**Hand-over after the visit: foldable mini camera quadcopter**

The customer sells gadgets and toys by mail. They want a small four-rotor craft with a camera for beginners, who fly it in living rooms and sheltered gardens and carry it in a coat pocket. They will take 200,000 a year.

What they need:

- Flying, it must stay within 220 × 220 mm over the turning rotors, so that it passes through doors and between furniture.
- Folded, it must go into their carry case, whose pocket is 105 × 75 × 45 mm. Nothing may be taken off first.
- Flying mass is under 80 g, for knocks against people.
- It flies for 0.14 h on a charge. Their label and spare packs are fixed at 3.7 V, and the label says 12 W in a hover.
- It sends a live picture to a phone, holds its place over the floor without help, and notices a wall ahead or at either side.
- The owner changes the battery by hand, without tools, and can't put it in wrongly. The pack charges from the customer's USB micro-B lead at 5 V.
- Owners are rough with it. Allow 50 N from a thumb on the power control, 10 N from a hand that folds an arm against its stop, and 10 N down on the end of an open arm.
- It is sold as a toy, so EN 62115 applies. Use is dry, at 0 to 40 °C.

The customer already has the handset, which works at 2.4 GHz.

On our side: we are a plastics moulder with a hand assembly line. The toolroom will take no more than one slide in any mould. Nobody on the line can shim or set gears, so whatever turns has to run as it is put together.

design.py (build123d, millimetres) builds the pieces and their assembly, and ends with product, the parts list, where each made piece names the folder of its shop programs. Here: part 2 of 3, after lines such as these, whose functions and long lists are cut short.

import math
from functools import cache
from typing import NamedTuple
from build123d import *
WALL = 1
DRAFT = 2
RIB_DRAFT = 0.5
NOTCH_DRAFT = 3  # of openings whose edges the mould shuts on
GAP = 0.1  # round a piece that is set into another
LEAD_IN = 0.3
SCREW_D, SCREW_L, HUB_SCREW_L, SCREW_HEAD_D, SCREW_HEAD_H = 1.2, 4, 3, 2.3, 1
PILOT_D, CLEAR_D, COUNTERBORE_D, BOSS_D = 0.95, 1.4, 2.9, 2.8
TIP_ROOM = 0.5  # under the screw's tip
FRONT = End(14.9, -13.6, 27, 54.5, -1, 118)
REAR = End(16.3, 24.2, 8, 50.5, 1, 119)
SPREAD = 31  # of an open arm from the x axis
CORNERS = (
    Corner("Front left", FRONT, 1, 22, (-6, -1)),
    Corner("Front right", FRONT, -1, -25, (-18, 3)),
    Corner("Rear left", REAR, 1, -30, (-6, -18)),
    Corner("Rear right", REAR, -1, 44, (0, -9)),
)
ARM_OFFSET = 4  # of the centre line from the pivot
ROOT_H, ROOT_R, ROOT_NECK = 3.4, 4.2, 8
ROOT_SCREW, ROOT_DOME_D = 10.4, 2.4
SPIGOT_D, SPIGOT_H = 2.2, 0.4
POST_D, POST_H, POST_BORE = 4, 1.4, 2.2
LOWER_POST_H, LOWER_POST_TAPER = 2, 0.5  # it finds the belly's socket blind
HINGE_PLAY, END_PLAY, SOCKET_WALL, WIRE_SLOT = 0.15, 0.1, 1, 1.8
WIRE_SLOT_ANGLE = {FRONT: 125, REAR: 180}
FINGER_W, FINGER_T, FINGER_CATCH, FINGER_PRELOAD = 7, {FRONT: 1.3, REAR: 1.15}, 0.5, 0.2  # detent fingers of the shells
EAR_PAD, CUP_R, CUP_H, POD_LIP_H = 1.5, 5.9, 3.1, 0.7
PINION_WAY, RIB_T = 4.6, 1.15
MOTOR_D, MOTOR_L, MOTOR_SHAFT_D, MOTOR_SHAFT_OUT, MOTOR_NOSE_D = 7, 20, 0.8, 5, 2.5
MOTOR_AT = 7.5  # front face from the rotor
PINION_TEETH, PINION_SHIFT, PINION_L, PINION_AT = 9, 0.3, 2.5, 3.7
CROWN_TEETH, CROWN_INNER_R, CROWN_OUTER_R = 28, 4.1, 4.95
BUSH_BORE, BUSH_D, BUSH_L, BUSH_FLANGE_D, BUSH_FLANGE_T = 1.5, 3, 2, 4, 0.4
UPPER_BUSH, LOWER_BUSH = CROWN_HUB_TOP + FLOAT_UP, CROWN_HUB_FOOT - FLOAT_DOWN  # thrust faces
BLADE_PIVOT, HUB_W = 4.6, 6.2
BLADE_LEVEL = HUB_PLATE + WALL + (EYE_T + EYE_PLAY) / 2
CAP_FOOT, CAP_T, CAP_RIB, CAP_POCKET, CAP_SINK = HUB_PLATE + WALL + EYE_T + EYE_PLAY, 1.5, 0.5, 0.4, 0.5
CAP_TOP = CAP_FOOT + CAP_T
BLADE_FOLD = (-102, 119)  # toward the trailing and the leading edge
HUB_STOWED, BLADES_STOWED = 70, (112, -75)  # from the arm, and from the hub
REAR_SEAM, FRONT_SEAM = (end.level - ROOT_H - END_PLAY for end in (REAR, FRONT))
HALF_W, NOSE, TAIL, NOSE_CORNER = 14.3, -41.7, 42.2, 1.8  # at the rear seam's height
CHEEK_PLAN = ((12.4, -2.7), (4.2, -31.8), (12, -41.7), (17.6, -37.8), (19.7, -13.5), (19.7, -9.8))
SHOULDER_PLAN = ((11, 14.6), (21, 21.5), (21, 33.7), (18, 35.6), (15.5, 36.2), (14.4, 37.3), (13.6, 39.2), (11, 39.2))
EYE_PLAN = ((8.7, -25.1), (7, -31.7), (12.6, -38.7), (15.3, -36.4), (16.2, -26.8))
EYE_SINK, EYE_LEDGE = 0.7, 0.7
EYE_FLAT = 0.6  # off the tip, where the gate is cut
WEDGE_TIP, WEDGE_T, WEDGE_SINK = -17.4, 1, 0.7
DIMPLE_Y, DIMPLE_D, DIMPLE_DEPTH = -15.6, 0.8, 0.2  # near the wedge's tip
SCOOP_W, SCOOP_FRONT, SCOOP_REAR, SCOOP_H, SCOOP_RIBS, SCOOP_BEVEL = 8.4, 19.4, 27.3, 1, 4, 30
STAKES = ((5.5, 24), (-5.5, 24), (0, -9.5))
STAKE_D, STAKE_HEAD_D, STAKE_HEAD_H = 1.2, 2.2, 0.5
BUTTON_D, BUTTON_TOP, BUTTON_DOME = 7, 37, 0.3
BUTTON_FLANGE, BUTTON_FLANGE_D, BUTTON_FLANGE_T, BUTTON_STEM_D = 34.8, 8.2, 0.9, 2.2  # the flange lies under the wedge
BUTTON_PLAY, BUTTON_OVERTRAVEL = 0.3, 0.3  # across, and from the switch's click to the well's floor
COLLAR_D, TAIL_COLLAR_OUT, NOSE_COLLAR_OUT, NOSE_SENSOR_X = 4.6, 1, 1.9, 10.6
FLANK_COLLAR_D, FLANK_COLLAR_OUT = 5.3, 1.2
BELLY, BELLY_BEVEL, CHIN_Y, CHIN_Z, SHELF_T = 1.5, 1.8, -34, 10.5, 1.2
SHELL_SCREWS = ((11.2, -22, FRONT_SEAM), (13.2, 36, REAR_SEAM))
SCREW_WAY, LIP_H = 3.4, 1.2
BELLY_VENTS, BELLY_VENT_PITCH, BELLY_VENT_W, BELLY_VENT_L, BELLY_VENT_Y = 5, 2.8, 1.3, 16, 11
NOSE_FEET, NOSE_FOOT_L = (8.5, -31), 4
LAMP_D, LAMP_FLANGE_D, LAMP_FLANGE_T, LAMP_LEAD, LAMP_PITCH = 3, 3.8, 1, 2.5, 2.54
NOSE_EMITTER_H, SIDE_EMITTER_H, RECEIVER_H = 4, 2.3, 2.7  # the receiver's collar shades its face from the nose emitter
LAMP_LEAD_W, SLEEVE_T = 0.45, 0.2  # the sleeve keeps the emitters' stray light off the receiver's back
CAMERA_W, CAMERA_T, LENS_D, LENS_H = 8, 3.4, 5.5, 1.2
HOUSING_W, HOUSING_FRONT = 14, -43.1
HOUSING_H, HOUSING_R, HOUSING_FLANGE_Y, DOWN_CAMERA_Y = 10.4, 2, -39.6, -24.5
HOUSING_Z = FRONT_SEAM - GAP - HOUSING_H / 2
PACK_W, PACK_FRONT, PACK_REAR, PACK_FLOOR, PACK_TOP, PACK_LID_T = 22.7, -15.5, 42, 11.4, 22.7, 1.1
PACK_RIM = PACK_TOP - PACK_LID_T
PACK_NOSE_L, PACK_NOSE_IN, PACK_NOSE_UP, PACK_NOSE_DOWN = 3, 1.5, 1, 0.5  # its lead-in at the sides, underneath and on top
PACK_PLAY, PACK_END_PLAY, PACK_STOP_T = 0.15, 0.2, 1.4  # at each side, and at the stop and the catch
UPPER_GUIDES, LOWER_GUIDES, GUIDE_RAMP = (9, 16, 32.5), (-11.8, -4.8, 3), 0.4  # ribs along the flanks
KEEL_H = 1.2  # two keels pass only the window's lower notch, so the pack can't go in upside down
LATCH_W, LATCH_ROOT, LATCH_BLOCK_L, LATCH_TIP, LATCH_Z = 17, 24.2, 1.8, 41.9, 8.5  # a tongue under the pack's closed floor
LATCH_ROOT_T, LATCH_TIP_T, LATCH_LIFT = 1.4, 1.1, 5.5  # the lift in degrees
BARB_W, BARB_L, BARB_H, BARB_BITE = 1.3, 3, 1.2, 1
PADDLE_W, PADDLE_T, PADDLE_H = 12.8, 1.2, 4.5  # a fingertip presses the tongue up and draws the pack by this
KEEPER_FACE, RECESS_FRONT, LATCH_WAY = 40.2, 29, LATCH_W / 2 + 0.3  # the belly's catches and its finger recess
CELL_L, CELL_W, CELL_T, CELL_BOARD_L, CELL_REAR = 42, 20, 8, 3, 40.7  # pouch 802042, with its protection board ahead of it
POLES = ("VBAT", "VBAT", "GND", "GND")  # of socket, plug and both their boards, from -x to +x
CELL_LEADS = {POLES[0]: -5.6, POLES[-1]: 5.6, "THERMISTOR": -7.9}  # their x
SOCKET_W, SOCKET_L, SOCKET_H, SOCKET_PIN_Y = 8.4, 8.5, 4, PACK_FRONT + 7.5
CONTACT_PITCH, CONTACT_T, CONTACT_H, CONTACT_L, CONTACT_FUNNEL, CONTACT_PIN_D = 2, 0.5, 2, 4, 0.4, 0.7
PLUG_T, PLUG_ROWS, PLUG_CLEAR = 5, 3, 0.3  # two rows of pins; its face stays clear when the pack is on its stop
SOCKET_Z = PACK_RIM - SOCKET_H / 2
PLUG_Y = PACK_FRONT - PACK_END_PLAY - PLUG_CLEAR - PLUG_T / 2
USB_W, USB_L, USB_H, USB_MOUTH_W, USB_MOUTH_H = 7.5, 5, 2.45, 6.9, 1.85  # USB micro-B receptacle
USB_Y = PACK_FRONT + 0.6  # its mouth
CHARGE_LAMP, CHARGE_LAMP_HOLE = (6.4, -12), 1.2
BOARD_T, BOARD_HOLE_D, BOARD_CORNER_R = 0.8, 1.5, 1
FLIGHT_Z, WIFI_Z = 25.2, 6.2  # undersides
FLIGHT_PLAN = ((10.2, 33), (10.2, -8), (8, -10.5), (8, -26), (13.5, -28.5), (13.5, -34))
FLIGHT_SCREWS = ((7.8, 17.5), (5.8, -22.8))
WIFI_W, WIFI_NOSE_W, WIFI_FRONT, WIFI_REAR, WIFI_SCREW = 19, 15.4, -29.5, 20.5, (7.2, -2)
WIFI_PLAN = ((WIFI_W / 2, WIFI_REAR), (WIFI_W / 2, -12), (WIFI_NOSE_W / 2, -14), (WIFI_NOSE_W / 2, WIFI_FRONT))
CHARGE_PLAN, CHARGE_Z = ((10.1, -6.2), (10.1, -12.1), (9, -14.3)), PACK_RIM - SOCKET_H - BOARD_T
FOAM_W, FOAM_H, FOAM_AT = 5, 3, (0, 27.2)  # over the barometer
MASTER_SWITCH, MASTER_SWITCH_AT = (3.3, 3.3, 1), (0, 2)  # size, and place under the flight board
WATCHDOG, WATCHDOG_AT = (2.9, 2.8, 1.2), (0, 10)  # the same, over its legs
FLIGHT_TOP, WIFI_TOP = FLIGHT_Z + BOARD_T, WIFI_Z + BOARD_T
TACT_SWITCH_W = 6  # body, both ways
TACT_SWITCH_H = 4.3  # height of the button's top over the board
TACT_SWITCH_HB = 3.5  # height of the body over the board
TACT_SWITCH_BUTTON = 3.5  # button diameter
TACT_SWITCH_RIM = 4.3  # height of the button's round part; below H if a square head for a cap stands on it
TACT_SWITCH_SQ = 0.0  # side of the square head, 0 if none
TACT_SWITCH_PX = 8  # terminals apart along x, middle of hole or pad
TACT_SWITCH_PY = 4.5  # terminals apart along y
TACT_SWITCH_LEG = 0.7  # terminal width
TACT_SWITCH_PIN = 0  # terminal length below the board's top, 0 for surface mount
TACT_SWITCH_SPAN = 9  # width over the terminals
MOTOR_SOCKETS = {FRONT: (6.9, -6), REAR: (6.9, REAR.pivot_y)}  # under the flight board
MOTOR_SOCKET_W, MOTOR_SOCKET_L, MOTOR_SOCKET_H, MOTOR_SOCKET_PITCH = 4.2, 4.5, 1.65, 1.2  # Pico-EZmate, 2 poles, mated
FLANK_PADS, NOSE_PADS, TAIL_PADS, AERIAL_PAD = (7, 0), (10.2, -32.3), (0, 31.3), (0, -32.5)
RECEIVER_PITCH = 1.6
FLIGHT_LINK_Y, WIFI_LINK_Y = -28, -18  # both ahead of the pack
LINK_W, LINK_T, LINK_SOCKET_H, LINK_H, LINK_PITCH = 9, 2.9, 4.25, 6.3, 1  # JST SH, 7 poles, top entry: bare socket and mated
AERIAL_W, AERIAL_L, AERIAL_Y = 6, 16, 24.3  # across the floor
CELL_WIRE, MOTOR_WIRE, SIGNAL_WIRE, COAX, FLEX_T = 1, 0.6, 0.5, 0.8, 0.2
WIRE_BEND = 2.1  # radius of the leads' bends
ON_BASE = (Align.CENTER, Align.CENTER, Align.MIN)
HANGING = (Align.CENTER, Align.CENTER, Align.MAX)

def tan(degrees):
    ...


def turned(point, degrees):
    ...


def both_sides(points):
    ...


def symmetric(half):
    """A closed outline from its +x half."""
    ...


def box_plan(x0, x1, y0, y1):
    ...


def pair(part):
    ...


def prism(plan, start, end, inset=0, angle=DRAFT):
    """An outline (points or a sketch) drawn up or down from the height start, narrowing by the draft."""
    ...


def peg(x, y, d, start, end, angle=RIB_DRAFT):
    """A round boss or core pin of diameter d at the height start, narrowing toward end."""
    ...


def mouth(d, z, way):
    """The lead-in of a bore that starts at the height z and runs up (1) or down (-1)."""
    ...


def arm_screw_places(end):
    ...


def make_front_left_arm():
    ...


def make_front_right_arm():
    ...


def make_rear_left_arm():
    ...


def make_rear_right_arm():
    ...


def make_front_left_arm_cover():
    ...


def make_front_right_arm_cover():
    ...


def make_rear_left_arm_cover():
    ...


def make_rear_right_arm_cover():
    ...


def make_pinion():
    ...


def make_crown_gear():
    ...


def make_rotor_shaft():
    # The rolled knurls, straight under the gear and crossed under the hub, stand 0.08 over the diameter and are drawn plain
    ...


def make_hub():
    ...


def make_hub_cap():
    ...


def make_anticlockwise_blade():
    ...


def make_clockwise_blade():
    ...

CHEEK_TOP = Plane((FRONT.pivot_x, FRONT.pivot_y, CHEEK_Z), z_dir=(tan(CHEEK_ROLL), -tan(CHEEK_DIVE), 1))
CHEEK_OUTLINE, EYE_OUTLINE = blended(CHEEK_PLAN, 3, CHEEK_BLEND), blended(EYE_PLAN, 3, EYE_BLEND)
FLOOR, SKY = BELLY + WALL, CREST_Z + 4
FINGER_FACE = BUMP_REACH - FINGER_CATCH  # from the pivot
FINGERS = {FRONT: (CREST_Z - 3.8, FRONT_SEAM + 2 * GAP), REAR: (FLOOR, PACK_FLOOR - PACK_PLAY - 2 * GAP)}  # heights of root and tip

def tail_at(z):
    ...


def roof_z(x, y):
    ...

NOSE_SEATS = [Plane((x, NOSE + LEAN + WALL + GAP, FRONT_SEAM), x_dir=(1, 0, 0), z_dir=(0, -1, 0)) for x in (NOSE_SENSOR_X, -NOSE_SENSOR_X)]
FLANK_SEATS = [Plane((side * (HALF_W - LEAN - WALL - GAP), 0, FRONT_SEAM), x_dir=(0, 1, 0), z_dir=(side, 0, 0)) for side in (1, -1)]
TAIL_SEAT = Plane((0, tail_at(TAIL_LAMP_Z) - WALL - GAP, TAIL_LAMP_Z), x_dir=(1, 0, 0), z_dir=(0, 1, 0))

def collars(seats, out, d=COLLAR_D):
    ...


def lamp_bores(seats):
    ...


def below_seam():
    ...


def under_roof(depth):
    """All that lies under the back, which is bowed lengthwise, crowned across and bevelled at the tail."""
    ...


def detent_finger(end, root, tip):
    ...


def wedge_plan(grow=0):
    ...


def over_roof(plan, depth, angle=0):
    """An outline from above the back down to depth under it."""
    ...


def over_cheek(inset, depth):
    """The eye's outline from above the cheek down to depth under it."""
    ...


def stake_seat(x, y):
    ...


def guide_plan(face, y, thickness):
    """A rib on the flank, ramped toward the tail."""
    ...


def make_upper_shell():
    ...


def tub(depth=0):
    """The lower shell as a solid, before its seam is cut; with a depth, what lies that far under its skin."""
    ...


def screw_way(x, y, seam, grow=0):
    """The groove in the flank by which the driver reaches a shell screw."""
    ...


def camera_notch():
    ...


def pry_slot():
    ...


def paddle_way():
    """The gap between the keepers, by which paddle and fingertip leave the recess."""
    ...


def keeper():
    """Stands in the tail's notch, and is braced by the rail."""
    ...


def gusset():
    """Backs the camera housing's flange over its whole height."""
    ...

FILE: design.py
@cache
def make_lower_shell():
    guide, rail, bed = PACK_W / 2 + PACK_PLAY, WIFI_W / 2 + 0.4, PACK_FLOOR - PACK_PLAY
    housing_foot = HOUSING_Z - HOUSING_H / 2 - WALL - GAP
    stop = PACK_FRONT - PACK_END_PLAY + (PACK_RIM - BELLY) * tan(RIB_DRAFT)  # at its foot; it leans as the pack's front does
    rib = lambda x0, x1, y0, y1, top, foot=BELLY: prism(box_plan(x0, x1, y0, y1), foot, top, angle=RIB_DRAFT)
    with BuildPart() as fittings:  # of the +x side
        for x, y, seam in SHELL_SCREWS:
            add(screw_way(x, y, seam, WALL))
        add(peg(FRONT.pivot_x, FRONT.pivot_y, POST_D + HINGE_PLAY + 2 * SOCKET_WALL + 0.4, BELLY, FRONT_SEAM))
        for y in LOWER_GUIDES:  # the pack lies on these ribs and between them
            add(rib(rail, HALF_W, y - 0.55, y + 0.55, bed))
            add(prism(guide_plan(guide, y, 0.9), bed, PACK_TOP - 2, angle=RIB_DRAFT))
        add(rib(WIFI_NOSE_W / 2 + 0.4, HALF_W, stop - PACK_STOP_T, stop, SOCKET_Z - SOCKET_H / 2))  # the pack's stop
        add(rib(HOUSING_W / 2, HOUSING_W / 2 + 1.1, NOSE, HOUSING_FLANGE_Y + 2, housing_foot))  # under the camera housing's flange
        add(gusset())
    with BuildPart() as room:
        add(tub(WALL))
        add(pair(fittings.part), mode=Mode.SUBTRACT)
    with BuildPart() as shelves:  # the hinges' lower halves, of the +x side
        for end, plan, seam in ((FRONT, CHEEK_OUTLINE, FRONT_SEAM), (REAR, SHOULDER_PLAN, REAR_SEAM)):
            add(prism(plan, seam, seam - SHELF_T))
            add(peg(end.pivot_x, end.pivot_y, POST_D + HINGE_PLAY + 2 * SOCKET_WALL, seam - SHELF_T, seam - LOWER_POST_H - 0.8, DRAFT))
    with BuildPart() as standing:  # what stands free on the floor and on the shelf, of the +x side
        add(detent_finger(REAR, *FINGERS[REAR]))
        add(rib(rail, rail + 1, UPPER_GUIDES[0], WIFI_REAR - 1.5, bed, FLOOR))
        add(rib(LATCH_WAY, LATCH_WAY + 1.05, WIFI_REAR + 0.3, tail_at(bed) - WALL - GAP, bed, FLOOR))  # the rail that carries the pack and walls the finger recess
        add(keeper())
        add(peg(*WIFI_SCREW, BOSS_D + 0.1, FLOOR, WIFI_Z))
        add(rib(WIFI_SCREW[0] - 1.5, WIFI_SCREW[0] + 0.5, WIFI_REAR - 1.2, WIFI_REAR - 0.2, WIFI_Z, FLOOR))
        add(rib(WIFI_NOSE_W / 2 - 2, WIFI_NOSE_W / 2 - 1, WIFI_FRONT + 1.5, WIFI_LINK_Y + LINK_T / 2, WIFI_Z, FLOOR))  # under the WiFi board's sockets
        (x0, y0), (x1, y1) = CHEEK_PLAN[3:5]
        skirt = lambda y: x0 + (x1 - x0) * (y - y0) / (y1 - y0) - WALL - GAP
        lip = [(skirt(y) - inward, y) for y, inward in ((y0 + 4, 0), (y0 + 9, 0), (y0 + 9, RIB_T), (y0 + 4, RIB_T))]
        add(prism(lip, FRONT_SEAM, FRONT_SEAM + LIP_H))
    hinges = both_sides([(*FRONT[:2], FRONT_SEAM), (*REAR[:2], REAR_SEAM)])
    with BuildPart() as shell:
        add(tub())
        add(pair(shelves.part))
        add([collars(NOSE_SEATS, NOSE_COLLAR_OUT), collars(FLANK_SEATS, FLANK_COLLAR_OUT, FLANK_COLLAR_D)])
        add(room.part, mode=Mode.SUBTRACT)
        add(below_seam(), mode=Mode.INTERSECT)
        add(pair(standing.part))
        add(rib(-LATCH_WAY - WALL, LATCH_WAY + WALL, TAIL - WALL - 0.6, TAIL - WALL / 2, REAR_SEAM, BELLY + BELLY_BEVEL - 0.4))
        add(rib(-LATCH_WAY - WALL / 2, LATCH_WAY + WALL / 2, RECESS_FRONT - WALL, RECESS_FRONT, LATCH_Z - BARB_H - WALL / 2, FLOOR))  # the recess's front wall
        with BuildSketch(Plane.XY.offset(BELLY)), Locations(*both_sides([NOSE_FEET])):
            SlotOverall(NOSE_FOOT_L, 1.4, rotation=90)
        extrude(amount=-BELLY)
        with BuildSketch(Plane.XY.offset(BELLY)):
            with Locations((0, DOWN_CAMERA_Y)):
                Circle(LENS_D / 2 + LEAD_IN)
            with Locations((0, BELLY_VENT_Y)), GridLocations(BELLY_VENT_PITCH, 0, BELLY_VENTS, 1):
                SlotOverall(BELLY_VENT_L, BELLY_VENT_W, rotation=90)
            with Locations((0, (RECESS_FRONT + KEEPER_FACE) / 2)):
                RectangleRounded(LATCH_W, KEEPER_FACE - RECESS_FRONT - 2 * LEAD_IN, 1.5)
        extrude(amount=WALL, mode=Mode.SUBTRACT)
        add([camera_notch(), pry_slot(), paddle_way()], mode=Mode.SUBTRACT)
        add(lamp_bores([*NOSE_SEATS, *FLANK_SEATS]), mode=Mode.SUBTRACT)
        for x, y, seam in SHELL_SCREWS:
            add(pair(screw_way(x, y, seam)), mode=Mode.SUBTRACT)
        with Locations(*both_sides(SHELL_SCREWS)):
            Hole(CLEAR_D / 2, SHELF_T + GAP)
        with Locations(*both_sides(SHELL_SCREWS[:1])):
            Hole(SPIGOT_D / 2 + GAP, SPIGOT_H + GAP / 2)
        with Locations(*hinges):
            Hole((POST_D + HINGE_PLAY) / 2, LOWER_POST_H)
            add(mouth(POST_D + HINGE_PLAY, 0, -1), mode=Mode.SUBTRACT)
        with Locations(*both_sides([(*WIFI_SCREW, WIFI_Z)])):
            Hole(PILOT_D / 2, SCREW_L - BOARD_T + TIP_ROOM)
    return shell.part


# ---------------------------------------------------------------- trim

def scoop():
    """The ribbed ramp near the wedge's wide end."""
    skin = lambda y: roof_z(0, y) - WEDGE_SINK + WEDGE_T
    foot, pitch = skin(SCOOP_REAR) - 0.4, (SCOOP_REAR - SCOOP_FRONT) / SCOOP_RIBS
    rise = (skin(SCOOP_REAR) + SCOOP_H - skin(SCOOP_FRONT)) / SCOOP_RIBS
    steps = [(SCOOP_FRONT + (k + run) * pitch, skin(SCOOP_FRONT) + (k + 1) * rise + up) for k in range(SCOOP_RIBS) for run, up in ((0.2, 0.1), (0.8, 0.1), (1, 0))]
    with BuildPart() as ramp:
        with BuildSketch(Plane.YZ):
            Polygon((SCOOP_FRONT, foot), (SCOOP_FRONT, skin(SCOOP_FRONT) - 0.2), *steps, (SCOOP_REAR, foot), align=None)
        extrude(amount=SCOOP_W, both=True)
        add(prism(box_plan(-SCOOP_W / 2, SCOOP_W / 2, SCOOP_FRONT - 2, SCOOP_REAR), foot, foot + 3, -0.2, SCOOP_BEVEL), mode=Mode.INTERSECT)
    return ramp.part


def make_wedge(staked=True):
    """Before staking, the pegs are plain and hold the plastic of their heads."""
    with BuildPart() as wedge:
        add(over_roof(wedge_plan(), WEDGE_SINK))
        add(under_roof(WEDGE_SINK - WEDGE_T), mode=Mode.INTERSECT)
        add(scoop())
        for x, y in STAKES:
            seat, inside = stake_seat(x, y), roof_z(x, y) - WEDGE_SINK + WEDGE_T / 2
            add(peg(x, y, STAKE_D, inside, seat - (0 if staked else STAKE_HEAD_H * (STAKE_HEAD_D / STAKE_D) ** 2), 0))
            if staked:
                add(peg(x, y, STAKE_HEAD_D, seat, seat - STAKE_HEAD_H, 0))
        Hole((BUTTON_D + BUTTON_PLAY) / 2)
        add(peg(0, DIMPLE_Y, DIMPLE_D, roof_z(0, DIMPLE_Y) - WEDGE_SINK + WEDGE_T - DIMPLE_DEPTH, SKY, 0), mode=Mode.SUBTRACT)
    return wedge.part


EYE_FLAT_FACE = Plane(EYE_PLAN[2], z_dir=(0, -1, 0)).offset(-EYE_FLAT)


def make_left_eye():
    with BuildPart() as eye:
        add(over_cheek(0, EYE_SINK))
        split(bisect_by=CHEEK_TOP.offset(WALL - EYE_SINK), keep=Keep.BOTTOM)
        split(bisect_by=EYE_FLAT_FACE, keep=Keep.BOTTOM)
        chamfer(eye.faces().sort_by(SortBy.AREA)[-2:].sort_by(Axis.Z)[-1].edges(), 0.2)
    return eye.part


def make_right_eye():
    return mirror(make_left_eye(), Plane.YZ)


def make_button():
    r, rim, stem = BUTTON_D / 2, BUTTON_TOP - BUTTON_DOME, FLIGHT_TOP + TACT_SWITCH_H
    top, foot = BUTTON_FLANGE, BUTTON_FLANGE - BUTTON_FLANGE_T
    with BuildPart() as button:
        with BuildSketch(Plane.XZ):
            with BuildLine():
                Polyline((r - 0.1, rim), (r, top), (BUTTON_FLANGE_D / 2, top), (BUTTON_FLANGE_D / 2, foot), (r - 0.9, foot), (r - 1, rim - 0.8),
                         (BUTTON_STEM_D / 2, rim - 0.7), (BUTTON_STEM_D / 2 - 0.1, stem), (0, stem), (0, BUTTON_TOP))
                TangentArc((0, BUTTON_TOP), (r - 0.1, rim), tangent=(1, 0))
            make_face()
        revolve(axis=Axis.Z)
        split(bisect_by=Plane.YZ.offset(r + GAP), keep=Keep.BOTTOM)  # a flat for the gate
    return button.part


HOUSING_FACE = Plane((0, HOUSING_FRONT, HOUSING_Z), x_dir=(1, 0, 0), z_dir=(0, -1, 0))


def housing_section(inset=0):
    half_w, half_h = HOUSING_W / 2 - inset, HOUSING_H / 2 - inset
    with BuildSketch() as section:
        Polygon(*symmetric([(half_w - 2 * half_h * tan(NOTCH_DRAFT), -half_h), (half_w, half_h)]), align=None)
        fillet(section.vertices(), HOUSING_R - inset)
    return section.sketch


def make_camera_housing():
    """Looks along z, with its front face at z = 0."""
    flange = HOUSING_FRONT - HOUSING_FLANGE_Y
    with BuildPart() as housing:
        with BuildSketch(Plane.XY.offset(flange)):
            add(housing_section())
        extrude(amount=-flange, taper=1)
        chamfer(housing.edges().group_by(Axis.Z)[-1], 0.5)
        with BuildSketch(Plane.XY.offset(flange)), Locations((0, -WALL / 2)):
            Rectangle(HOUSING_W + 2 * WALL, HOUSING_H + WALL)
        extrude(amount=-WALL)
        with BuildSketch(Plane.XY.offset(flange - WALL)):
            add(housing_section(WALL))
        extrude(amount=-flange, taper=1, mode=Mode.SUBTRACT)
        rib = (HOUSING_W - CAMERA_W) / 2 - WALL - GAP
        with Locations((0, 0, -WALL)), GridLocations(CAMERA_W + 2 * GAP + rib, CAMERA_W / 2, 2, 2):  # ribs beside the camera
            Box(rib, RIB_T, 1.5, align=HANGING)
        CounterSinkHole(LENS_D / 2 + GAP, LENS_D / 2 + 0.5)
    return housing.part


# ---------------------------------------------------------------- battery pack

PACK_PLAN = symmetric([(PACK_W / 2, PACK_REAR), (PACK_W / 2, PACK_FRONT + PACK_NOSE_L), (PACK_W / 2 - PACK_NOSE_IN, PACK_FRONT)])
PACK_RAMP = Plane((0, PACK_FRONT + PACK_NOSE_L, PACK_FLOOR), z_dir=(0, PACK_NOSE_UP, PACK_NOSE_L))
CONTACTS = [(k - (len(POLES) - 1) / 2) * CONTACT_PITCH for k in range(len(POLES))]
PLUG_PINS = [(x, PLUG_Y + row * PLUG_ROWS / 2) for x in CONTACTS for row in (1, -1)]
SOCKET_PINS = [(x, SOCKET_PIN_Y) for x in CONTACTS]


def pack_body(depth=0):
    """The tray as a solid; with a depth, what lies that far under its skin."""
    with BuildPart() as body:
        add(prism(PACK_PLAN, PACK_RIM, PACK_FLOOR + depth, depth, RIB_DRAFT))
        if not depth:
            chamfer(body.edges().group_by(Axis.Z)[0].filter_by(Axis.Y), LEAD_IN)
        split(bisect_by=PACK_RAMP.offset(depth), keep=Keep.TOP)
    return body.part


def socket_notch():
    """Centres the blade socket, and takes the USB socket under it."""
    half = (SOCKET_W + GAP) / 2 + SOCKET_H * tan(NOTCH_DRAFT)
    return prism(box_plan(-half, half, PACK_FRONT - 1, PACK_FRONT + 2 * WALL), PACK_RIM, CHARGE_Z - USB_H - GAP, angle=NOTCH_DRAFT)


def latch_gap():
    """The room into which the tongue bends. It opens toward the tail, and the pack's floor is the tongue's stop."""
    low, high = LATCH_Z + LATCH_ROOT_T, PACK_FLOOR - (PACK_REAR - LATCH_ROOT) * tan(RIB_DRAFT)
    tip = LATCH_Z + LATCH_TIP_T
    with BuildPart() as gap:
        with BuildSketch(Plane.YZ) as profile:
            Polygon((LATCH_ROOT, low), (LATCH_TIP, tip), (PACK_REAR + 20, tip), (PACK_REAR + 20, PACK_FLOOR), (PACK_REAR - 0.5, PACK_FLOOR), (LATCH_ROOT, high), align=None)
            fillet(profile.vertices().group_by(Axis.X)[0], 0.6)
        extrude(amount=LATCH_W / 2, both=True)
    return gap.part


def latch():
    block, catch = LATCH_ROOT - LATCH_BLOCK_L, KEEPER_FACE - PACK_END_PLAY
    with BuildPart() as tongue:
        with BuildSketch(Plane.YZ):
            Polygon((block, PACK_FLOOR), (block, LATCH_Z + 0.8), (block + 0.8, LATCH_Z), (LATCH_TIP, LATCH_Z), (LATCH_TIP, PACK_FLOOR), align=None)
        extrude(amount=LATCH_W / 2, both=True)
        add(latch_gap(), mode=Mode.SUBTRACT)
        with BuildPart(mode=Mode.PRIVATE) as side:
            with BuildSketch(Plane.YZ.offset(LATCH_W / 2)):  # the barb, with its ramp ahead
                Polygon((catch - BARB_L, LATCH_Z), (catch - 0.5, LATCH_Z - BARB_H), (catch, LATCH_Z - BARB_H), (catch, LATCH_Z), align=None)
            extrude(amount=-BARB_W)
            with BuildSketch(Plane.YZ.offset(LATCH_W / 2)):  # the keel
                Polygon(*box_plan(PACK_FRONT + PACK_NOSE_L, block, PACK_FLOOR - KEEL_H, PACK_FLOOR), align=None)
            extrude(amount=-WALL)
        add(pair(side.part))
        with BuildPart(mode=Mode.PRIVATE) as paddle:
            add(prism(box_plan(-PADDLE_W / 2, PADDLE_W / 2, LATCH_TIP - PADDLE_T, LATCH_TIP), LATCH_Z, LATCH_Z - PADDLE_H, angle=1))
            fillet(paddle.edges().group_by(Axis.Z)[0].filter_by(Axis.Y), 1.5)
        add(paddle.part)
    return tongue.part


def make_battery_tray():
    wall, board_rear = PACK_W / 2 - WALL / 2, CHARGE_PLAN[0][1] + GAP
    with BuildPart() as ribs:  # of the +x side: two carry the charge board, and one behind it takes the push of the plugs
        for y in (CHARGE_PLAN[1][1] + 0.5, board_rear - 2):
            add(prism(box_plan(wall - 1.8, wall, y - 0.5, y + 0.5), PACK_FLOOR, CHARGE_Z, angle=RIB_DRAFT))
        add(prism(box_plan(wall - 2.4, wall, board_rear - GAP / 2, board_rear + RIB_T), PACK_FLOOR, CHARGE_Z + BOARD_T + LEAD_IN, angle=RIB_DRAFT))
    with BuildPart() as room:
        add(pack_body(WALL))
        add(pair(ribs.part), mode=Mode.SUBTRACT)
    with BuildPart() as tray:
        add([pack_body(), latch()])
        add([room.part, socket_notch()], mode=Mode.SUBTRACT)
    return tray.part


def make_battery_lid():
    # Drawn as welded, without the ridge 0.3 high that the ultrasonic welder melts down
    with BuildPart() as tongue:  # lies in the tray's front corner
        add(prism(PACK_PLAN, PACK_RIM, PACK_RIM - LIP_H, WALL + GAP / 2))
        add(prism(PACK_PLAN, PACK_RIM - LIP_H, PACK_RIM, WALL + RIB_T), mode=Mode.SUBTRACT)
        add(prism(box_plan(SOCKET_W / 2 + 1.5, PACK_W, PACK_FRONT, CELL_REAR - CELL_L - CELL_BOARD_L - 1), PACK_RIM, PACK_RIM - LIP_H), mode=Mode.INTERSECT)
    with BuildPart() as lid:
        add(prism(PACK_PLAN, PACK_RIM, PACK_TOP))
        chamfer(lid.edges().group_by(Axis.Z)[-1].filter_by(lambda e: e.center().Y > 0), LEAD_IN)
        split(bisect_by=Plane((0, PACK_FRONT, PACK_TOP - PACK_NOSE_DOWN), z_dir=(0, -PACK_NOSE_DOWN, WALL)), keep=Keep.BOTTOM)
        add(pair(tongue.part))
        with Locations((*CHARGE_LAMP, PACK_TOP)):
            Hole(CHARGE_LAMP_HOLE / 2)
    return lid.part


# ---------------------------------------------------------------- boards

def board(half_plan, screws=(), pins=()):
    with BuildPart() as laminate:
        with BuildSketch() as outline:
            Polygon(*symmetric(half_plan), align=None)
            fillet(outline.vertices(), BOARD_CORNER_R)
            for places, d in ((both_sides(screws), BOARD_HOLE_D), (pins, CONTACT_PIN_D + 2 * GAP)):
                if places:
                    with Locations(*places):
                        Circle(d / 2, mode=Mode.SUBTRACT)
        extrude(amount=BOARD_T)
    return laminate.part


def make_flight_board():
    return board(FLIGHT_PLAN, FLIGHT_SCREWS, PLUG_PINS)


def make_wifi_board():
    return board(WIFI_PLAN, [WIFI_SCREW])


def make_charge_board():
    return board(CHARGE_PLAN, pins=SOCKET_PINS)


def make_barometer_foam():
    # Drawn without the dent that the barometer presses into it
    with BuildPart() as foam:
        Box(FOAM_W, FOAM_W, FOAM_H, align=ON_BASE)
    return foam.part


# ---------------------------------------------------------------- bought parts

def make_screw(length=SCREW_L):
    with BuildPart() as screw:
        Cylinder(SCREW_HEAD_D / 2, SCREW_HEAD_H, align=ON_BASE)
        fillet(screw.edges().group_by(Axis.Z)[-1], 0.45)
        with Locations((0, 0, SCREW_HEAD_H)), PolarLocations(0, 2, angular_range=180):
            Box(1.3, 0.3, 0.55, align=HANGING, mode=Mode.SUBTRACT)
        Cylinder(SCREW_D / 2, length, align=HANGING)
        chamfer(screw.edges().group_by(Axis.Z)[0], 0.45)
    return screw.part


def make_motor_can():
    with BuildPart() as can:
        Cylinder(MOTOR_D / 2, MOTOR_L, align=HANGING)
        fillet(can.edges().group_by(Axis.Z)[-1], 0.4)
        Cylinder(MOTOR_NOSE_D / 2, 0.5, align=ON_BASE)
        with Locations((0, 0, -MOTOR_L)):
            Cylinder(MOTOR_D / 2 - 0.5, 0.4, align=ON_BASE, mode=Mode.SUBTRACT)
        with Locations((0, 0, 0.5)):
            Hole(MOTOR_SHAFT_D / 2 + 0.03, MOTOR_L - 1.5)
    return can.part


def make_motor_shaft():
    with BuildPart() as shaft:
        with Locations((0, 0, MOTOR_SHAFT_OUT)):
            Cylinder(MOTOR_SHAFT_D / 2, MOTOR_SHAFT_OUT + MOTOR_L - 3, align=HANGING)
        chamfer(shaft.edges().group_by(Axis.Z)[-1], 0.1)
        with BuildSketch(Plane.XY.offset(MOTOR_AT - PINION_AT - 0.3)), PolarLocations(MOTOR_SHAFT_D / 2, 12):  # straight knurl
            Rectangle(0.05, 0.05, rotation=45)
        extrude(amount=0.6 - PINION_L)
    return shaft.part


def make_bush():
    with BuildPart() as bush:
        Cylinder(BUSH_D / 2, BUSH_FLANGE_T + BUSH_L, align=ON_BASE)
        chamfer(bush.edges().group_by(Axis.Z)[-1], 0.2)
        Cylinder(BUSH_FLANGE_D / 2, BUSH_FLANGE_T, align=ON_BASE)
        Hole(BUSH_BORE / 2)
    return bush.part


def lamp(height, dome, leads=2, pitch=LAMP_PITCH):
    with BuildPart() as package:
        Cylinder(LAMP_D / 2, height, align=ON_BASE)
        fillet(package.edges().group_by(Axis.Z)[-1], dome)
        Cylinder(LAMP_FLANGE_D / 2, LAMP_FLANGE_T, align=HANGING)
        with Locations((0, 0, -LAMP_FLANGE_T)), GridLocations(pitch, 0, leads, 1):
            Box(LAMP_LEAD_W, LAMP_LEAD_W, LAMP_LEAD, align=HANGING)
    return package.part


def make_nose_emitter():
    return lamp(NOSE_EMITTER_H, 1.4)


def make_side_emitter():
    return lamp(SIDE_EMITTER_H, 0.8)


def make_tail_lamp():
    return lamp(SIDE_EMITTER_H, 0.8)


def make_receiver():
    return lamp(RECEIVER_H, 0.3, 3, LAMP_PITCH / 2)


def make_receiver_sleeve():
    """Shrunk over the receiver's flange, and crimped flat on its leads while hot; the receiver's black glue closes the gap to the wall."""
    with BuildPart() as sleeve:
        Cylinder(LAMP_FLANGE_D / 2 + SLEEVE_T, LAMP_FLANGE_T + SLEEVE_T, align=HANGING)
        Box(LAMP_PITCH + LAMP_LEAD_W + 2 * SLEEVE_T, LAMP_LEAD_W + 2 * SLEEVE_T, LAMP_FLANGE_T + LAMP_LEAD, align=HANGING)
        add(make_receiver(), mode=Mode.SUBTRACT)
    return sleeve.part


def make_camera():
    with BuildPart() as camera:
        Box(CAMERA_W, CAMERA_W, CAMERA_T, align=HANGING)
        Cylinder(LENS_D / 2, LENS_H, align=ON_BASE)
        with Locations((0, 0, LENS_H)):
            CounterSinkHole(0.9, 1.9, 0.5, 140)
    return camera.part


def make_cell():
    with BuildPart() as cell:
        Box(CELL_W, CELL_L, CELL_T, align=(Align.CENTER, Align.MAX, Align.MAX))
        fillet(cell.edges().filter_by(Axis.Y), 0.25 * CELL_T)
    return cell.part


def make_protection_board():
    with BuildPart() as taped:
        with Locations((0, -CELL_L, -CELL_T / 4 - GAP)):
            Box(CELL_W - 2, CELL_BOARD_L, CELL_T / 2, align=(Align.CENTER, Align.MAX, Align.CENTER))
        fillet(taped.faces().sort_by(Axis.Y)[0].edges(), 0.5)
    return taped.part


def make_battery_socket():
    """Stands on the charge board, with its mouth at y = 0. Funnels lead the blades into their slots."""
    slot, funnel = CONTACT_T / 2, CONTACT_T / 2 + CONTACT_FUNNEL
    with BuildPart() as socket:
        Box(SOCKET_W, SOCKET_L, SOCKET_H, align=(Align.CENTER, Align.MIN, Align.MIN))
        with BuildSketch(Plane.XY.offset(SOCKET_H / 2)), GridLocations(CONTACT_PITCH, 0, len(POLES), 1):
            Polygon(*symmetric([(funnel, 0), (slot, 2 * CONTACT_FUNNEL), (slot, CONTACT_L + LEAD_IN)]), align=None)
        extrude(amount=CONTACT_H / 2 + CONTACT_FUNNEL, both=True, mode=Mode.SUBTRACT)
        with Locations(*((x, y - PACK_FRONT) for x, y in SOCKET_PINS)):
            Cylinder(CONTACT_PIN_D / 2, 2 * BOARD_T, align=HANGING)
    return socket.part


def make_battery_plug():
    """Hangs under the flight board, with its blades toward the tail; each blade has two pins."""
    drop = FLIGHT_Z - SOCKET_Z
    with BuildPart() as blade:
        Box(CONTACT_T, CONTACT_L, CONTACT_H, align=(Align.CENTER, Align.MIN, Align.CENTER))
        chamfer(blade.faces().sort_by(Axis.Y)[-1].edges(), 0.18)
    with BuildPart() as plug:
        Box(SOCKET_W, PLUG_T, drop + SOCKET_H / 2, align=HANGING)
        with Locations(*((x, PLUG_T / 2, -drop) for x in CONTACTS)):
            add(blade.part)
        with Locations(*((x, y - PLUG_Y) for x, y in PLUG_PINS)):
            Cylinder(CONTACT_PIN_D / 2, 2 * BOARD_T, align=ON_BASE)
    return plug.part


def make_usb_socket():
    """Hangs under the charge board, with its mouth at y = 0."""
    def section(w, h):
        return symmetric([(w / 2, h / 2), (w / 2, h / 2 - 1.1), (w / 2 - 0.75, -h / 2)])

    with BuildPart() as socket:
        with BuildSketch(Plane.XZ), Locations((0, -USB_H / 2)):
            Polygon(*section(USB_W, USB_H), align=None)
        extrude(amount=-USB_L)
        with BuildSketch(Plane.XZ), Locations((0, -USB_H / 2)):
            Polygon(*section(USB_MOUTH_W, USB_MOUTH_H), align=None)
        extrude(amount=-3.5, mode=Mode.SUBTRACT)
        with Locations((0, 0.8, -0.9)):  # the tongue
            Box(5, 2.7, 0.6, align=(Align.CENTER, Align.MIN, Align.CENTER))
    return socket.part


def make_motor_connector():
    """Hangs under the flight board; the leads leave toward +x."""
    # Socket and plug are drawn mated, as one solid
    with BuildPart() as connector:
        Box(MOTOR_SOCKET_L, MOTOR_SOCKET_W, MOTOR_SOCKET_H - 0.25, align=HANGING)
        with Locations((MOTOR_SOCKET_L / 2, 0, 0)):
            Box(MOTOR_SOCKET_L - 0.8, MOTOR_SOCKET_W - 1.2, MOTOR_SOCKET_H, align=(Align.MAX, Align.CENTER, Align.MAX))
    return connector.part


def make_link_connector():
    # Socket and plug are drawn mated, as one solid
    with BuildPart() as connector:
        Box(LINK_W, LINK_T, LINK_SOCKET_H, align=ON_BASE)
        Box(LINK_W - 1, LINK_T - 0.1, LINK_H, align=ON_BASE)
    return connector.part


def make_master_switch():
    """Hangs under the flight board, and cuts all four motors."""
    with BuildPart() as package:
        Box(*MASTER_SWITCH, align=HANGING)
    return package.part


def make_watchdog():
    """Hangs under the flight board."""
    with BuildPart() as package:
        Box(*WATCHDOG, align=HANGING)
    return package.part


def make_wifi_aerial():
    with BuildPart() as aerial:
        Box(AERIAL_L, AERIAL_W, FLEX_T, align=ON_BASE)
    return aerial.part

def make_tact_switch_body():
    side, pin = TACT_SWITCH_W / 2, TACT_SWITCH_PX / 2
    leg = [(side - 0.3, 1), (side - 0.3, 1.3), (side + 0.7, 1.3), (side + 0.7, 0.3), (TACT_SWITCH_SPAN / 2, 0.3), (TACT_SWITCH_SPAN / 2, 0), (side + 0.4, 0), (side + 0.4, 1)]
    if TACT_SWITCH_PIN:  # kinked, so that it holds in the board until it is soldered
        leg = [(side - 0.3, 1), (side - 0.3, 1.3), (pin + 0.15, 1.3), (pin + 0.15, 0), (TACT_SWITCH_SPAN / 2, -1), (pin + 0.15, -2), (pin + 0.1, -TACT_SWITCH_PIN),
               (pin - 0.1, -TACT_SWITCH_PIN), (pin - 0.15, -2), (TACT_SWITCH_SPAN / 2 - 0.3, -1), (pin - 0.15, 0), (pin - 0.15, 1)]
    with BuildPart() as body:
        with Locations((0, 0, (TACT_SWITCH_HB - 0.4) / 2)):
            Box(TACT_SWITCH_W, TACT_SWITCH_W, TACT_SWITCH_HB - 0.4)
        with Locations((0, 0, TACT_SWITCH_HB - 0.2)):
            Box(TACT_SWITCH_W - 0.3, TACT_SWITCH_W - 0.3, 0.4)  # the steel cover
        with Locations(*[(s * 0.38 * TACT_SWITCH_W, t * 0.38 * TACT_SWITCH_W, TACT_SWITCH_HB + 0.1) for s in (-1, 1) for t in (-1, 1)]):
            Cylinder(0.07 * TACT_SWITCH_W, 0.2)  # the pegs that rivet it on
        with Locations((0, 0, TACT_SWITCH_HB)):
            Cylinder(TACT_SWITCH_BUTTON / 2 + 0.1, 2.6, mode=Mode.SUBTRACT)
        for y in (-TACT_SWITCH_PY / 2, TACT_SWITCH_PY / 2):
            with BuildSketch(Plane.XZ.offset(y)):
                with BuildLine():
                    Polyline(*leg, close=True)
                make_face()
                mirror(about=Plane.YZ)
            extrude(amount=TACT_SWITCH_LEG / 2, both=True)
    return body.part


def make_tact_switch_button():
    with BuildPart() as button:
        with Locations((0, 0, TACT_SWITCH_HB - 0.8)):
            Cylinder(TACT_SWITCH_BUTTON / 2, TACT_SWITCH_RIM - TACT_SWITCH_HB + 0.8, align=(Align.CENTER, Align.CENTER, Align.MIN))
        chamfer(button.faces().sort_by(Axis.Z)[-1].edges(), 0.15)
        if TACT_SWITCH_SQ:
            with Locations((0, 0, (TACT_SWITCH_RIM + TACT_SWITCH_H) / 2)):
                Box(TACT_SWITCH_SQ, TACT_SWITCH_SQ, TACT_SWITCH_H - TACT_SWITCH_RIM)  # a cap presses onto it
    return button.part


# ---------------------------------------------------------------- places

def arm_angle(c):
    return 90 - c.side * (90 - c.end.way * SPREAD)


def arm_place(c):
    return Location((c.side * c.end.pivot_x, c.end.pivot_y, c.end.level), (0, 0, arm_angle(c)))


def on_arm(c, x, y, z=0):
    return arm_place(c) * Pos(x, c.hand * y, z)


def pod_place(c, z=0):
    return on_arm(c, c.end.length, ARM_OFFSET, z)


def motor_place(c, behind=MOTOR_AT):
    return pod_place(c) * Pos(-behind, 0, 0) * Rot(0, 90, 0) * Rot(0, 0, 180)


def hub_place(c, z=0):
    return pod_place(c, z) * Rot(0, 0, c.hub_angle - arm_angle(c))


def blade_place(c, k):
    return hub_place(c, BLADE_LEVEL) * Rot(0, 0, 180 * k) * Pos(BLADE_PIVOT, 0, 0) * Rot(0, 0, c.blade_angles[k])


def connector_place(c):
    x, y = MOTOR_SOCKETS[c.end]
    return Location((c.side * x, y, FLIGHT_Z), (0, 0, 90 - 90 * c.side))


def point(place):
    return [round(v, 3) for v in place.position]


def heading(place, x, y, z):
    return [round(v, 4) for v in (place * Pos(x, y, z)).position - place.position]


FLIP = Rot(180, 0, 0)

if __name__ == "__main__":
    front_left, front_right, rear_left, rear_right = CORNERS
    screw, bush, camera, side_emitter = make_screw(), make_bush(), make_camera(), make_side_emitter()
    can, motor_shaft, pinion, crown, shaft = make_motor_can(), make_motor_shaft(), make_pinion(), make_crown_gear(), make_rotor_shaft()
    hub, cap, clockwise, anticlockwise = make_hub(), make_hub_cap(), make_clockwise_blade(), make_anticlockwise_blade()
    hub_screw, motor_connector, link_connector = make_screw(HUB_SCREW_L), make_motor_connector(), make_link_connector()
    cell_place = Location((0, CELL_REAR, PACK_RIM))
    assembly = Compound(children=[
        Location() * make_upper_shell(),  # Upper shell-1
        Location() * make_lower_shell(),  # Lower shell-1
        Location() * make_wedge(),  # Wedge-1
        Location() * make_left_eye(),  # Left eye-1
        Location() * make_right_eye(),  # Right eye-1
        Location() * make_button(),  # Power button-1
        HOUSING_FACE.location * make_camera_housing(),  # Camera housing-1
        HOUSING_FACE.offset(-WALL).location * camera,  # Front camera-1
        Location((0, DOWN_CAMERA_Y, WIFI_Z - CAMERA_T), (180, 0, 0)) * camera,  # Downward camera-1
        NOSE_SEATS[0].location * make_nose_emitter(),  # Nose infrared emitter-1
        NOSE_SEATS[1].location * make_receiver(),  # Infrared receiver-1
        NOSE_SEATS[1].location * make_receiver_sleeve(),  # Receiver sleeve-1
        *[seat.location * side_emitter for seat in FLANK_SEATS],  # Side infrared emitter
        TAIL_SEAT.location * make_tail_lamp(),  # Tail lamp-1
        Location((0, 0, FLIGHT_Z)) * make_flight_board(),  # Flight board-1
        Location((0, 0, FLIGHT_TOP)) * make_tact_switch_body(),  # Tactile switch body-1
        Location((0, 0, FLIGHT_TOP)) * make_tact_switch_button(),  # Tactile switch button-1
        Location((*FOAM_AT, FLIGHT_TOP)) * make_barometer_foam(),  # Barometer foam-1
        Location((0, PLUG_Y, FLIGHT_Z)) * make_battery_plug(),  # Battery plug-1
        Location((*MASTER_SWITCH_AT, FLIGHT_Z)) * make_master_switch(),  # Master switch-1
        Location((*WATCHDOG_AT, FLIGHT_Z)) * make_watchdog(),  # Watchdog-1
        *[connector_place(c) * motor_connector for c in CORNERS],  # Motor connector
        Location((0, FLIGHT_LINK_Y, FLIGHT_Z), (180, 0, 0)) * link_connector,  # Link connector-1
        Location((0, WIFI_LINK_Y, WIFI_TOP)) * link_connector,  # Link connector-2
        Location((0, 0, WIFI_Z)) * make_wifi_board(),  # WiFi board-1
        Location((0, AERIAL_Y, FLOOR)) * make_wifi_aerial(),  # WiFi aerial-1
        Location() * make_battery_tray(),  # Battery tray-1
        Location() * make_battery_lid(),  # Battery lid-1
        cell_place * make_cell(),  # Lithium cell-1
        cell_place * make_protection_board(),  # Cell protection board-1
        Location((0, 0, CHARGE_Z)) * make_charge_board(),  # Charge board-1
        Location((0, PACK_FRONT, CHARGE_Z + BOARD_T)) * make_battery_socket(),  # Battery socket-1
        Location((0, USB_Y, CHARGE_Z)) * make_usb_socket(),  # USB socket-1
        arm_place(front_left) * make_front_left_arm(),  # Front left arm-1
        arm_place(front_right) * make_front_right_arm(),  # Front right arm-1
        arm_place(rear_left) * make_rear_left_arm(),  # Rear left arm-1
        arm_place(rear_right) * make_rear_right_arm(),  # Rear right arm-1
        arm_place(front_left) * make_front_left_arm_cover(),  # Front left arm cover-1
        arm_place(front_right) * make_front_right_arm_cover(),  # Front right arm cover-1
        arm_place(rear_left) * make_rear_left_arm_cover(),  # Rear left arm cover-1
        arm_place(rear_right) * make_rear_right_arm_cover(),  # Rear right arm cover-1
        *[motor_place(c) * can for c in CORNERS],  # Motor can
        *[motor_place(c) * motor_shaft for c in CORNERS],  # Motor shaft
        *[motor_place(c, PINION_AT + PINION_L) * pinion for c in CORNERS],  # Pinion
        *[pod_place(c) * crown for c in CORNERS],  # Crown gear
        *[pod_place(c) * shaft for c in CORNERS],  # Rotor shaft
        *[pod_place(c, UPPER_BUSH) * bush for c in CORNERS],  # Bush
        *[pod_place(c, LOWER_BUSH) * FLIP * bush for c in CORNERS],  # Bush
        *[hub_place(c) * hub for c in CORNERS],  # Rotor hub
        *[hub_place(c) * cap for c in CORNERS],  # Hub cap
        *[blade_place(c, k) * clockwise for c in CORNERS if c.hand < 0 for k in (0, 1)],  # Clockwise blade
        *[blade_place(c, k) * anticlockwise for c in CORNERS if c.hand > 0 for k in (0, 1)],  # Anticlockwise blade
        *[hub_place(c, CAP_TOP - CAP_SINK) * hub_screw for c in CORNERS],  # Hub screw
        *[on_arm(c, x, y, -EAR_PAD) * FLIP * screw for c in CORNERS for x, y in arm_screw_places(c.end)],  # Arm screw
        *[Pos(x, y, seam - SHELF_T) * FLIP * screw for x, y, seam in both_sides(SHELL_SCREWS)],  # Shell screw
        *[Pos(x, y, FLIGHT_Z) * FLIP * screw for x, y in both_sides(FLIGHT_SCREWS)],  # Board screw
        *[Pos(x, y, WIFI_TOP) * screw for x, y in both_sides([WIFI_SCREW])],  # Board screw
    ])

    UP, DOWN = [0, 0, 1], [0, 0, -1]
    RATIO = CROWN_TEETH / PINION_TEETH
    MOTOR = "coreless brushed motor 7 x 20, knurled shaft 0.8, 3.7 V, 19000 rpm/V, 0.55 ohm, 2 A, with leads"
    CELL = "lithium polymer pouch cell 802042, 3.7 V, 600 mAh, 25 C, with protection board, 10 A fuse and thermistor"
    SWITCH = "tactile switch 6 x 6 x 4.3, surface mount, 1.6 N"
    SCREW = {"bought": f"TAPPING {SCREW_D}x{SCREW_L}", "finish": "nickel"}
    BLACK = "#262424 plastic"

    def moulded(name, material="ABS", finish=BLACK, **more):
        return {name: {"folder": name.lower().replace(" ", "_"), "material": material, "finish": finish, **more}}

    def unit(name, sold_as, material, finish, grams):
        return {name: {"bought": sold_as, "material": material, "finish": finish, "grams": grams}}

    def copies(piece, *numbers):
        return [f"{piece}-{n}" for n in numbers]

    bodies = {"frame": ["Upper shell-1"], "button": ["Power button-1"], "switch plunger": ["Tactile switch button-1"],
              "battery": ["Battery tray-1", "Battery lid-1", "Lithium cell-1", "Cell protection board-1", "Charge board-1", "Battery socket-1", "USB socket-1"]}
    joins, joints, stops, couples, drives, limbs, followers, cables = [], [], [], [], [], [], [], []
    arm_groups, tucked, straight, folded, flight = [], {}, {}, {}, {}

    def lead(d, colour, *through):
        cables.append({"d": d, "finish": f"{colour} plastic", "through": [[body, [round(v, 2) for v in at], list(way)] for body, at, way in through]})

    for n, c in enumerate(CORNERS, 1):
        name, end = c.name.lower(), c.end
        arm, cover, hub_copy = f"{c.name} arm-1", f"{c.name} arm cover-1", f"Rotor hub-{n}"
        same_hand = [other for other in CORNERS if other.hand == c.hand].index(c)
        blades = copies("Anticlockwise blade" if c.hand > 0 else "Clockwise blade", 2 * same_hand + 1, 2 * same_hand + 2)
        screws = copies("Arm screw", *range(4 * n - 3, 4 * n + 1))
        along = heading(arm_place(c), 1, 0, 0)
        bodies[f"{name} arm"] = [arm, cover, f"Motor can-{n}", *copies("Bush", n, n + 4), *screws]
        bodies[f"{name} motor"] = [f"Motor shaft-{n}", f"Pinion-{n}"]
        bodies[f"{name} rotor"] = [f"Rotor shaft-{n}", f"Crown gear-{n}", hub_copy, f"Hub cap-{n}", f"Hub screw-{n}"]
        joins += [[f"Bush-{n}", arm, "press"], [f"Bush-{n + 4}", cover, "press"], [f"Pinion-{n}", f"Motor shaft-{n}", "press"],
                  [f"Crown gear-{n}", f"Rotor shaft-{n}", "press"], [hub_copy, f"Rotor shaft-{n}", "press"], [f"Motor connector-{n}", "Flight board-1", "solder"]]

        # Angles count the way the rotor turns. To stow it, the hub stands across the arm and both blades point to the root.
        spin = [0, 0, c.hand]
        turn = (c.hand * (arm_angle(c) - c.hub_angle) + HUB_STOWED + 180) % 360 - 180
        tucked[c] = {f"{name} rotor": round(turn, 1)}
        joints += [
            {"name": f"{name} rotor", "type": "hinge", "on": f"{name} arm", "moves": f"{name} rotor", "at": point(pod_place(c)), "axis": spin},
            {"name": f"{name} motor", "type": "hinge", "on": f"{name} arm", "moves": f"{name} motor", "at": point(motor_place(c)), "axis": [c.hand * v for v in along]}]
        for k, blade in enumerate(blades):
            joint, drawn = f"{name} blade {k + 1}", c.hand * c.blade_angles[k]
            bodies[joint] = [blade]
            joints.append({"name": joint, "type": "hinge", "on": f"{name} rotor", "moves": joint, "at": point(blade_place(c, k)), "axis": spin,
                           "range": [limit - drawn for limit in BLADE_FOLD], "holds_by": "load"})
            tucked[c][joint], straight[joint] = BLADES_STOWED[k] - drawn, -drawn
        couples.append({"follows": f"{name} motor", "drive": f"{name} rotor", "ratio": RATIO, "between": [f"Pinion-{n}", f"Crown gear-{n}"]})
        # Rated at 1.35 A, peak at 2 A, top speed on a full cell; a hover takes 0.0013 N m at 11000 rpm and 1.05 A
        drives.append({"joint": f"{name} rotor", "by": [f"Motor can-{n}", f"Motor shaft-{n}"], "rated": 0.0017, "peak": 0.0026, "speed": 89000, "brake": False})
        folded[f"{name} hinge"], flight[f"{name} rotor"] = end.fold, 1440

        holder, bumped = ("Upper shell-1", cover) if end == FRONT else ("Lower shell-1", arm)
        root, tip = FINGERS[end]
        x = c.side * (end.pivot_x - FINGER_FACE - FINGER_T[end] / 2)
        limbs.append({"name": f"{name} detent", "of": holder, "at": [x, end.pivot_y, root], "axis": [0, -c.side * end.way, 0], "range": [0, 4],
                      "box": [[x - 0.8, end.pivot_y - FINGER_W / 2 - 0.1, min(root, tip - 0.1)], [x + 0.8, end.pivot_y + FINGER_W / 2 + 0.1, max(root, tip + 0.1)]]})
        followers.append({"joint": f"{name} detent", "between": [f"{name} detent", bumped], "toward": -1})
        joints.insert(0, {"name": f"{name} hinge", "type": "hinge", "on": "frame", "moves": f"{name} arm", "at": point(arm_place(c)), "axis": [0, 0, -c.hand],
                          "range": [0, end.fold], "holds_by": [f"{name} detent", bumped], "after": dict(tucked[c]), "lifted": True})
        stops += [{"joint": f"{name} hinge", "at": at, "between": [arm, "Upper shell-1"]} for at in (0, end.fold)]

        arm_groups.append({"group": f"{name} arm", "steps": [
            {"put": [arm]}, {"put": [f"Bush-{n}"], "from": DOWN, "travel": 10},
            {"group": f"{name} shaft", "steps": [{"put": [f"Rotor shaft-{n}"]}, {"put": [f"Crown gear-{n}"], "from": DOWN, "travel": 12}]},
            {"put": [f"@{name} shaft"], "from": DOWN, "travel": 12},
            {"group": f"{name} motor", "steps": [{"put": [f"Motor can-{n}", f"Motor shaft-{n}"]}, {"put": [f"Pinion-{n}"], "from": along, "travel": 6}]},
            {"put": [f"@{name} motor"], "from": DOWN, "travel": 10},
            {"group": f"{name} cover", "steps": [{"put": [cover]}, {"put": [f"Bush-{n + 4}"], "from": UP, "travel": 8}]},
            {"put": [f"@{name} cover"], "from": DOWN, "travel": 10}, {"put": screws, "from": DOWN, "travel": 10}]})

        # The motor's leads lie loose in the arm and in the hollow post, so that a fold twists them over their whole length.
        # Their crimped ends are threaded through the post and then clipped into the plug; plus lies on the socket's pin 1.
        for pole, colour in zip((1, -1), ("white", "black") if c.hand > 0 else ("red", "blue")):
            in_arm = lambda x, y, z, *way: (f"{name} arm", point(on_arm(c, x, y, z)), heading(arm_place(c), way[0], c.hand * way[1], way[2]))
            in_body = lambda x, y, z, *way: ("frame", (c.side * x, y, z), (c.side * way[0], *way[1:]))
            wire = pole * c.side  # 1: the pair's rear lead at the socket
            rear, apart, slot = end.length - MOTOR_AT - MOTOR_L, 0.32 * wire, turned((1, 0), WIRE_SLOT_ANGLE[end])
            in_slot = lambda out, z, *way: in_body(end.pivot_x + out * slot[0] + apart * slot[1], end.pivot_y + out * slot[1] - apart * slot[0], end.level + z, *way)
            socket_x, y = MOTOR_SOCKETS[end][0] + MOTOR_SOCKET_L / 2, MOTOR_SOCKETS[end][1] + wire * MOTOR_SOCKET_PITCH / 2
            climb, level, across = (11.3 if end == FRONT else 12.2), FLIGHT_Z - MOTOR_SOCKET_H / 2, apart * end.way
            way = [in_arm(rear + 0.4, ARM_OFFSET + 1.2 * wire * end.way, 0, -1, 0, 0), in_arm(rear - 6, 2.8 + 2 * across, -0.8, -1, -0.3, 0),
                   in_arm(ROOT_SCREW, 1.55 + across, 1, -1, 0, 0), in_arm(3, 0.6 + across, 0.5, -1, -0.2, 0),
                   in_slot(0, ROOT_H + 0.2, 0, 0, 1), in_slot(WIRE_BEND, ROOT_H + 0.2 + WIRE_BEND, *slot, 0)]
            if end == FRONT:  # over the hinge and down round the board's edge
                way += [in_slot(5.2, ROOT_H + 0.2 + WIRE_BEND, *slot, 0), in_body(climb, y, end.level + 2, 0, 0, -1), in_body(climb, y, level + WIRE_BEND, 0, 0, -1)]
            else:  # up the groove in the flank, where a dab of glue keeps them, and in above the pack
                way += [in_body(climb, y, end.level + ROOT_H + 2 * WIRE_BEND + 0.1, 0, 0, 1), in_body(climb, y, level - WIRE_BEND, 0, 0, 1), in_body(climb - WIRE_BEND, y, level, -1, 0, 0)]
            lead(MOTOR_WIRE, colour, *way, in_body(socket_x, y, level, -1, 0, 0))

    # The rear arms fold first
    for joint in joints:
        if joint["name"].startswith("front") and "after" in joint:
            rear_arm = rear_left if "left" in joint["name"] else rear_right
            joint["after"].update({**tucked[rear_arm], f"{rear_arm.name.lower()} hinge": REAR.fold})

    # Supply rails and what they feed
    #   5 V, 0.3 A, from a USB lead in the pack's nose, out of the craft: the charge board's BQ21040 charges the cell to 4.2 V, reads its thermistor and lights the lamp
    #   VBAT, 3.7 V, 3.3 A in a hover and 8.4 A at the most: cell > protection board and 10 A fuse > charge board > socket > plug J1 of the flight board (10 A)
    #     four motors, 1.6 A each at full power and 2 A on a full cell: master switch Q5 (12 A), then MOSFETs Q1 to Q4 (5 A), each with a flyback diode and a shunt, by plugs J2 to J5 (2.8 A)
    #     WiFi board, 0.3 A: by the link from J6, with SPI and the enable line
    #   3.0 V, 0.1 A, from the flight board's regulator: controller, watchdog, inertial sensor, barometer, radio and eye lamps; the power button starts it
    #     three infrared emitters (15 mA pulses) and the tail lamp, from the controller's pins, by lead pairs to D9 to D12; the receiver by three leads to J7
    #   3.3 V and 2.8 V, from the WiFi board's regulators: its processor, and both cameras by their flat flex
    #   Stopping: the controller reads each motor's shunt, and opens Q1 to Q5 above 2.5 A or after 0.3 s over half the standing current (a caught rotor), on an overturn, a low cell,
    #     the button or the handset's stop key; its firmware is no part of this design
    #     If the firmware hangs, the watchdog resets the controller after 0.1 s, and resistors then hold Q1 to Q5 open
    # The lamps' leads are soldered to the flight board on the bench, and go into the shell with it
    FORE, AFT, turn = (0, -1, 0), (0, 1, 0), 1.7
    lead_tip = -LAMP_FLANGE_T - LAMP_LEAD
    for seat, (x, y), pitch, colours in (
            (NOSE_SEATS[0], NOSE_PADS, LAMP_PITCH, ("red", "black")), (NOSE_SEATS[1], (-NOSE_PADS[0], NOSE_PADS[1]), RECEIVER_PITCH, ("yellow", "black", "red")),
            (FLANK_SEATS[0], FLANK_PADS, LAMP_PITCH, ("red", "black")), (FLANK_SEATS[1], (-FLANK_PADS[0], FLANK_PADS[1]), LAMP_PITCH, ("red", "black")),
            (TAIL_SEAT, TAIL_PADS, LAMP_PITCH, ("red", "black"))):
        for k, colour in enumerate(colours):
            share = k / (len(colours) - 1) - 0.5
            pad = Vector(x, y, FLIGHT_Z) + seat.x_dir * share * pitch * (len(colours) - 1)
            tip = seat.from_local_coords((share * LAMP_PITCH, 0, lead_tip))
            onward = [(pad + seat.z_dir * turn - Vector(0, 0, turn), -seat.z_dir), (pad, UP)]
            if seat == TAIL_SEAT:  # a loop over the board lets the lamp go into its collar first
                low, high = FLIGHT_TOP + FOAM_H + 0.4, FLIGHT_TOP + FOAM_H + 0.4 + 2 * turn
                onward = [((pad.X, *at), way) for *at, way in (
                    (tip.Y - turn, tip.Z + turn, UP), (tip.Y - turn, high - turn, UP), (tip.Y - 2 * turn, high, FORE), (y - 2 * turn, high, FORE), (y - 3 * turn, low + turn, DOWN),
                    (y - 2 * turn, low, AFT), (y - turn, low, AFT), (y, low - turn, DOWN), (y, FLIGHT_TOP, DOWN))]
            lead(SIGNAL_WIRE, colour, ("frame", tip, -seat.z_dir), *(("frame", *step) for step in onward))
    for net, x in CELL_LEADS.items():  # from the protection board to the charge board
        d, colour = {"VBAT": (CELL_WIRE, "red"), "GND": (CELL_WIRE, "black"), "THERMISTOR": (SIGNAL_WIRE, "yellow")}[net]
        top, bend = CHARGE_Z + BOARD_T, 3 * CELL_WIRE + 0.35
        lead(d, colour, ("battery", (x, CELL_REAR - CELL_L - CELL_BOARD_L, top + bend), FORE), ("battery", (x, SOCKET_PIN_Y, top), DOWN))
    lower, upper = WIFI_TOP + LINK_H, FLIGHT_Z - LINK_H
    crest, trough, nose = FLIGHT_LINK_Y - 3 * turn, lower - turn, FLIGHT_LINK_Y - 4 * turn
    for k in range(7):  # the link, with a loop that lets the shells stand 35 apart while it is plugged in
        lead(SIGNAL_WIRE, ("red", "black")[k] if k < 2 else "white", *(("frame", ((k - 3) * LINK_PITCH, y, z), way) for y, z, way in (
            (FLIGHT_LINK_Y, upper, DOWN), (FLIGHT_LINK_Y, upper - 2, DOWN), (FLIGHT_LINK_Y - turn, upper - 2 - turn, FORE), (FLIGHT_LINK_Y - 2 * turn, upper - 2, UP),
            (FLIGHT_LINK_Y - 2 * turn, upper + 1, UP), (crest, upper + 1 + turn, FORE), (nose, upper + 1, DOWN), (nose, lower, DOWN), (crest, trough, AFT),
            (WIFI_LINK_Y - 3 * turn, trough, AFT), (WIFI_LINK_Y - 2 * turn, lower, UP), (WIFI_LINK_Y - turn, lower + turn, AFT), (WIFI_LINK_Y, lower, DOWN))))
    camera_back = HOUSING_FRONT + WALL + CAMERA_T
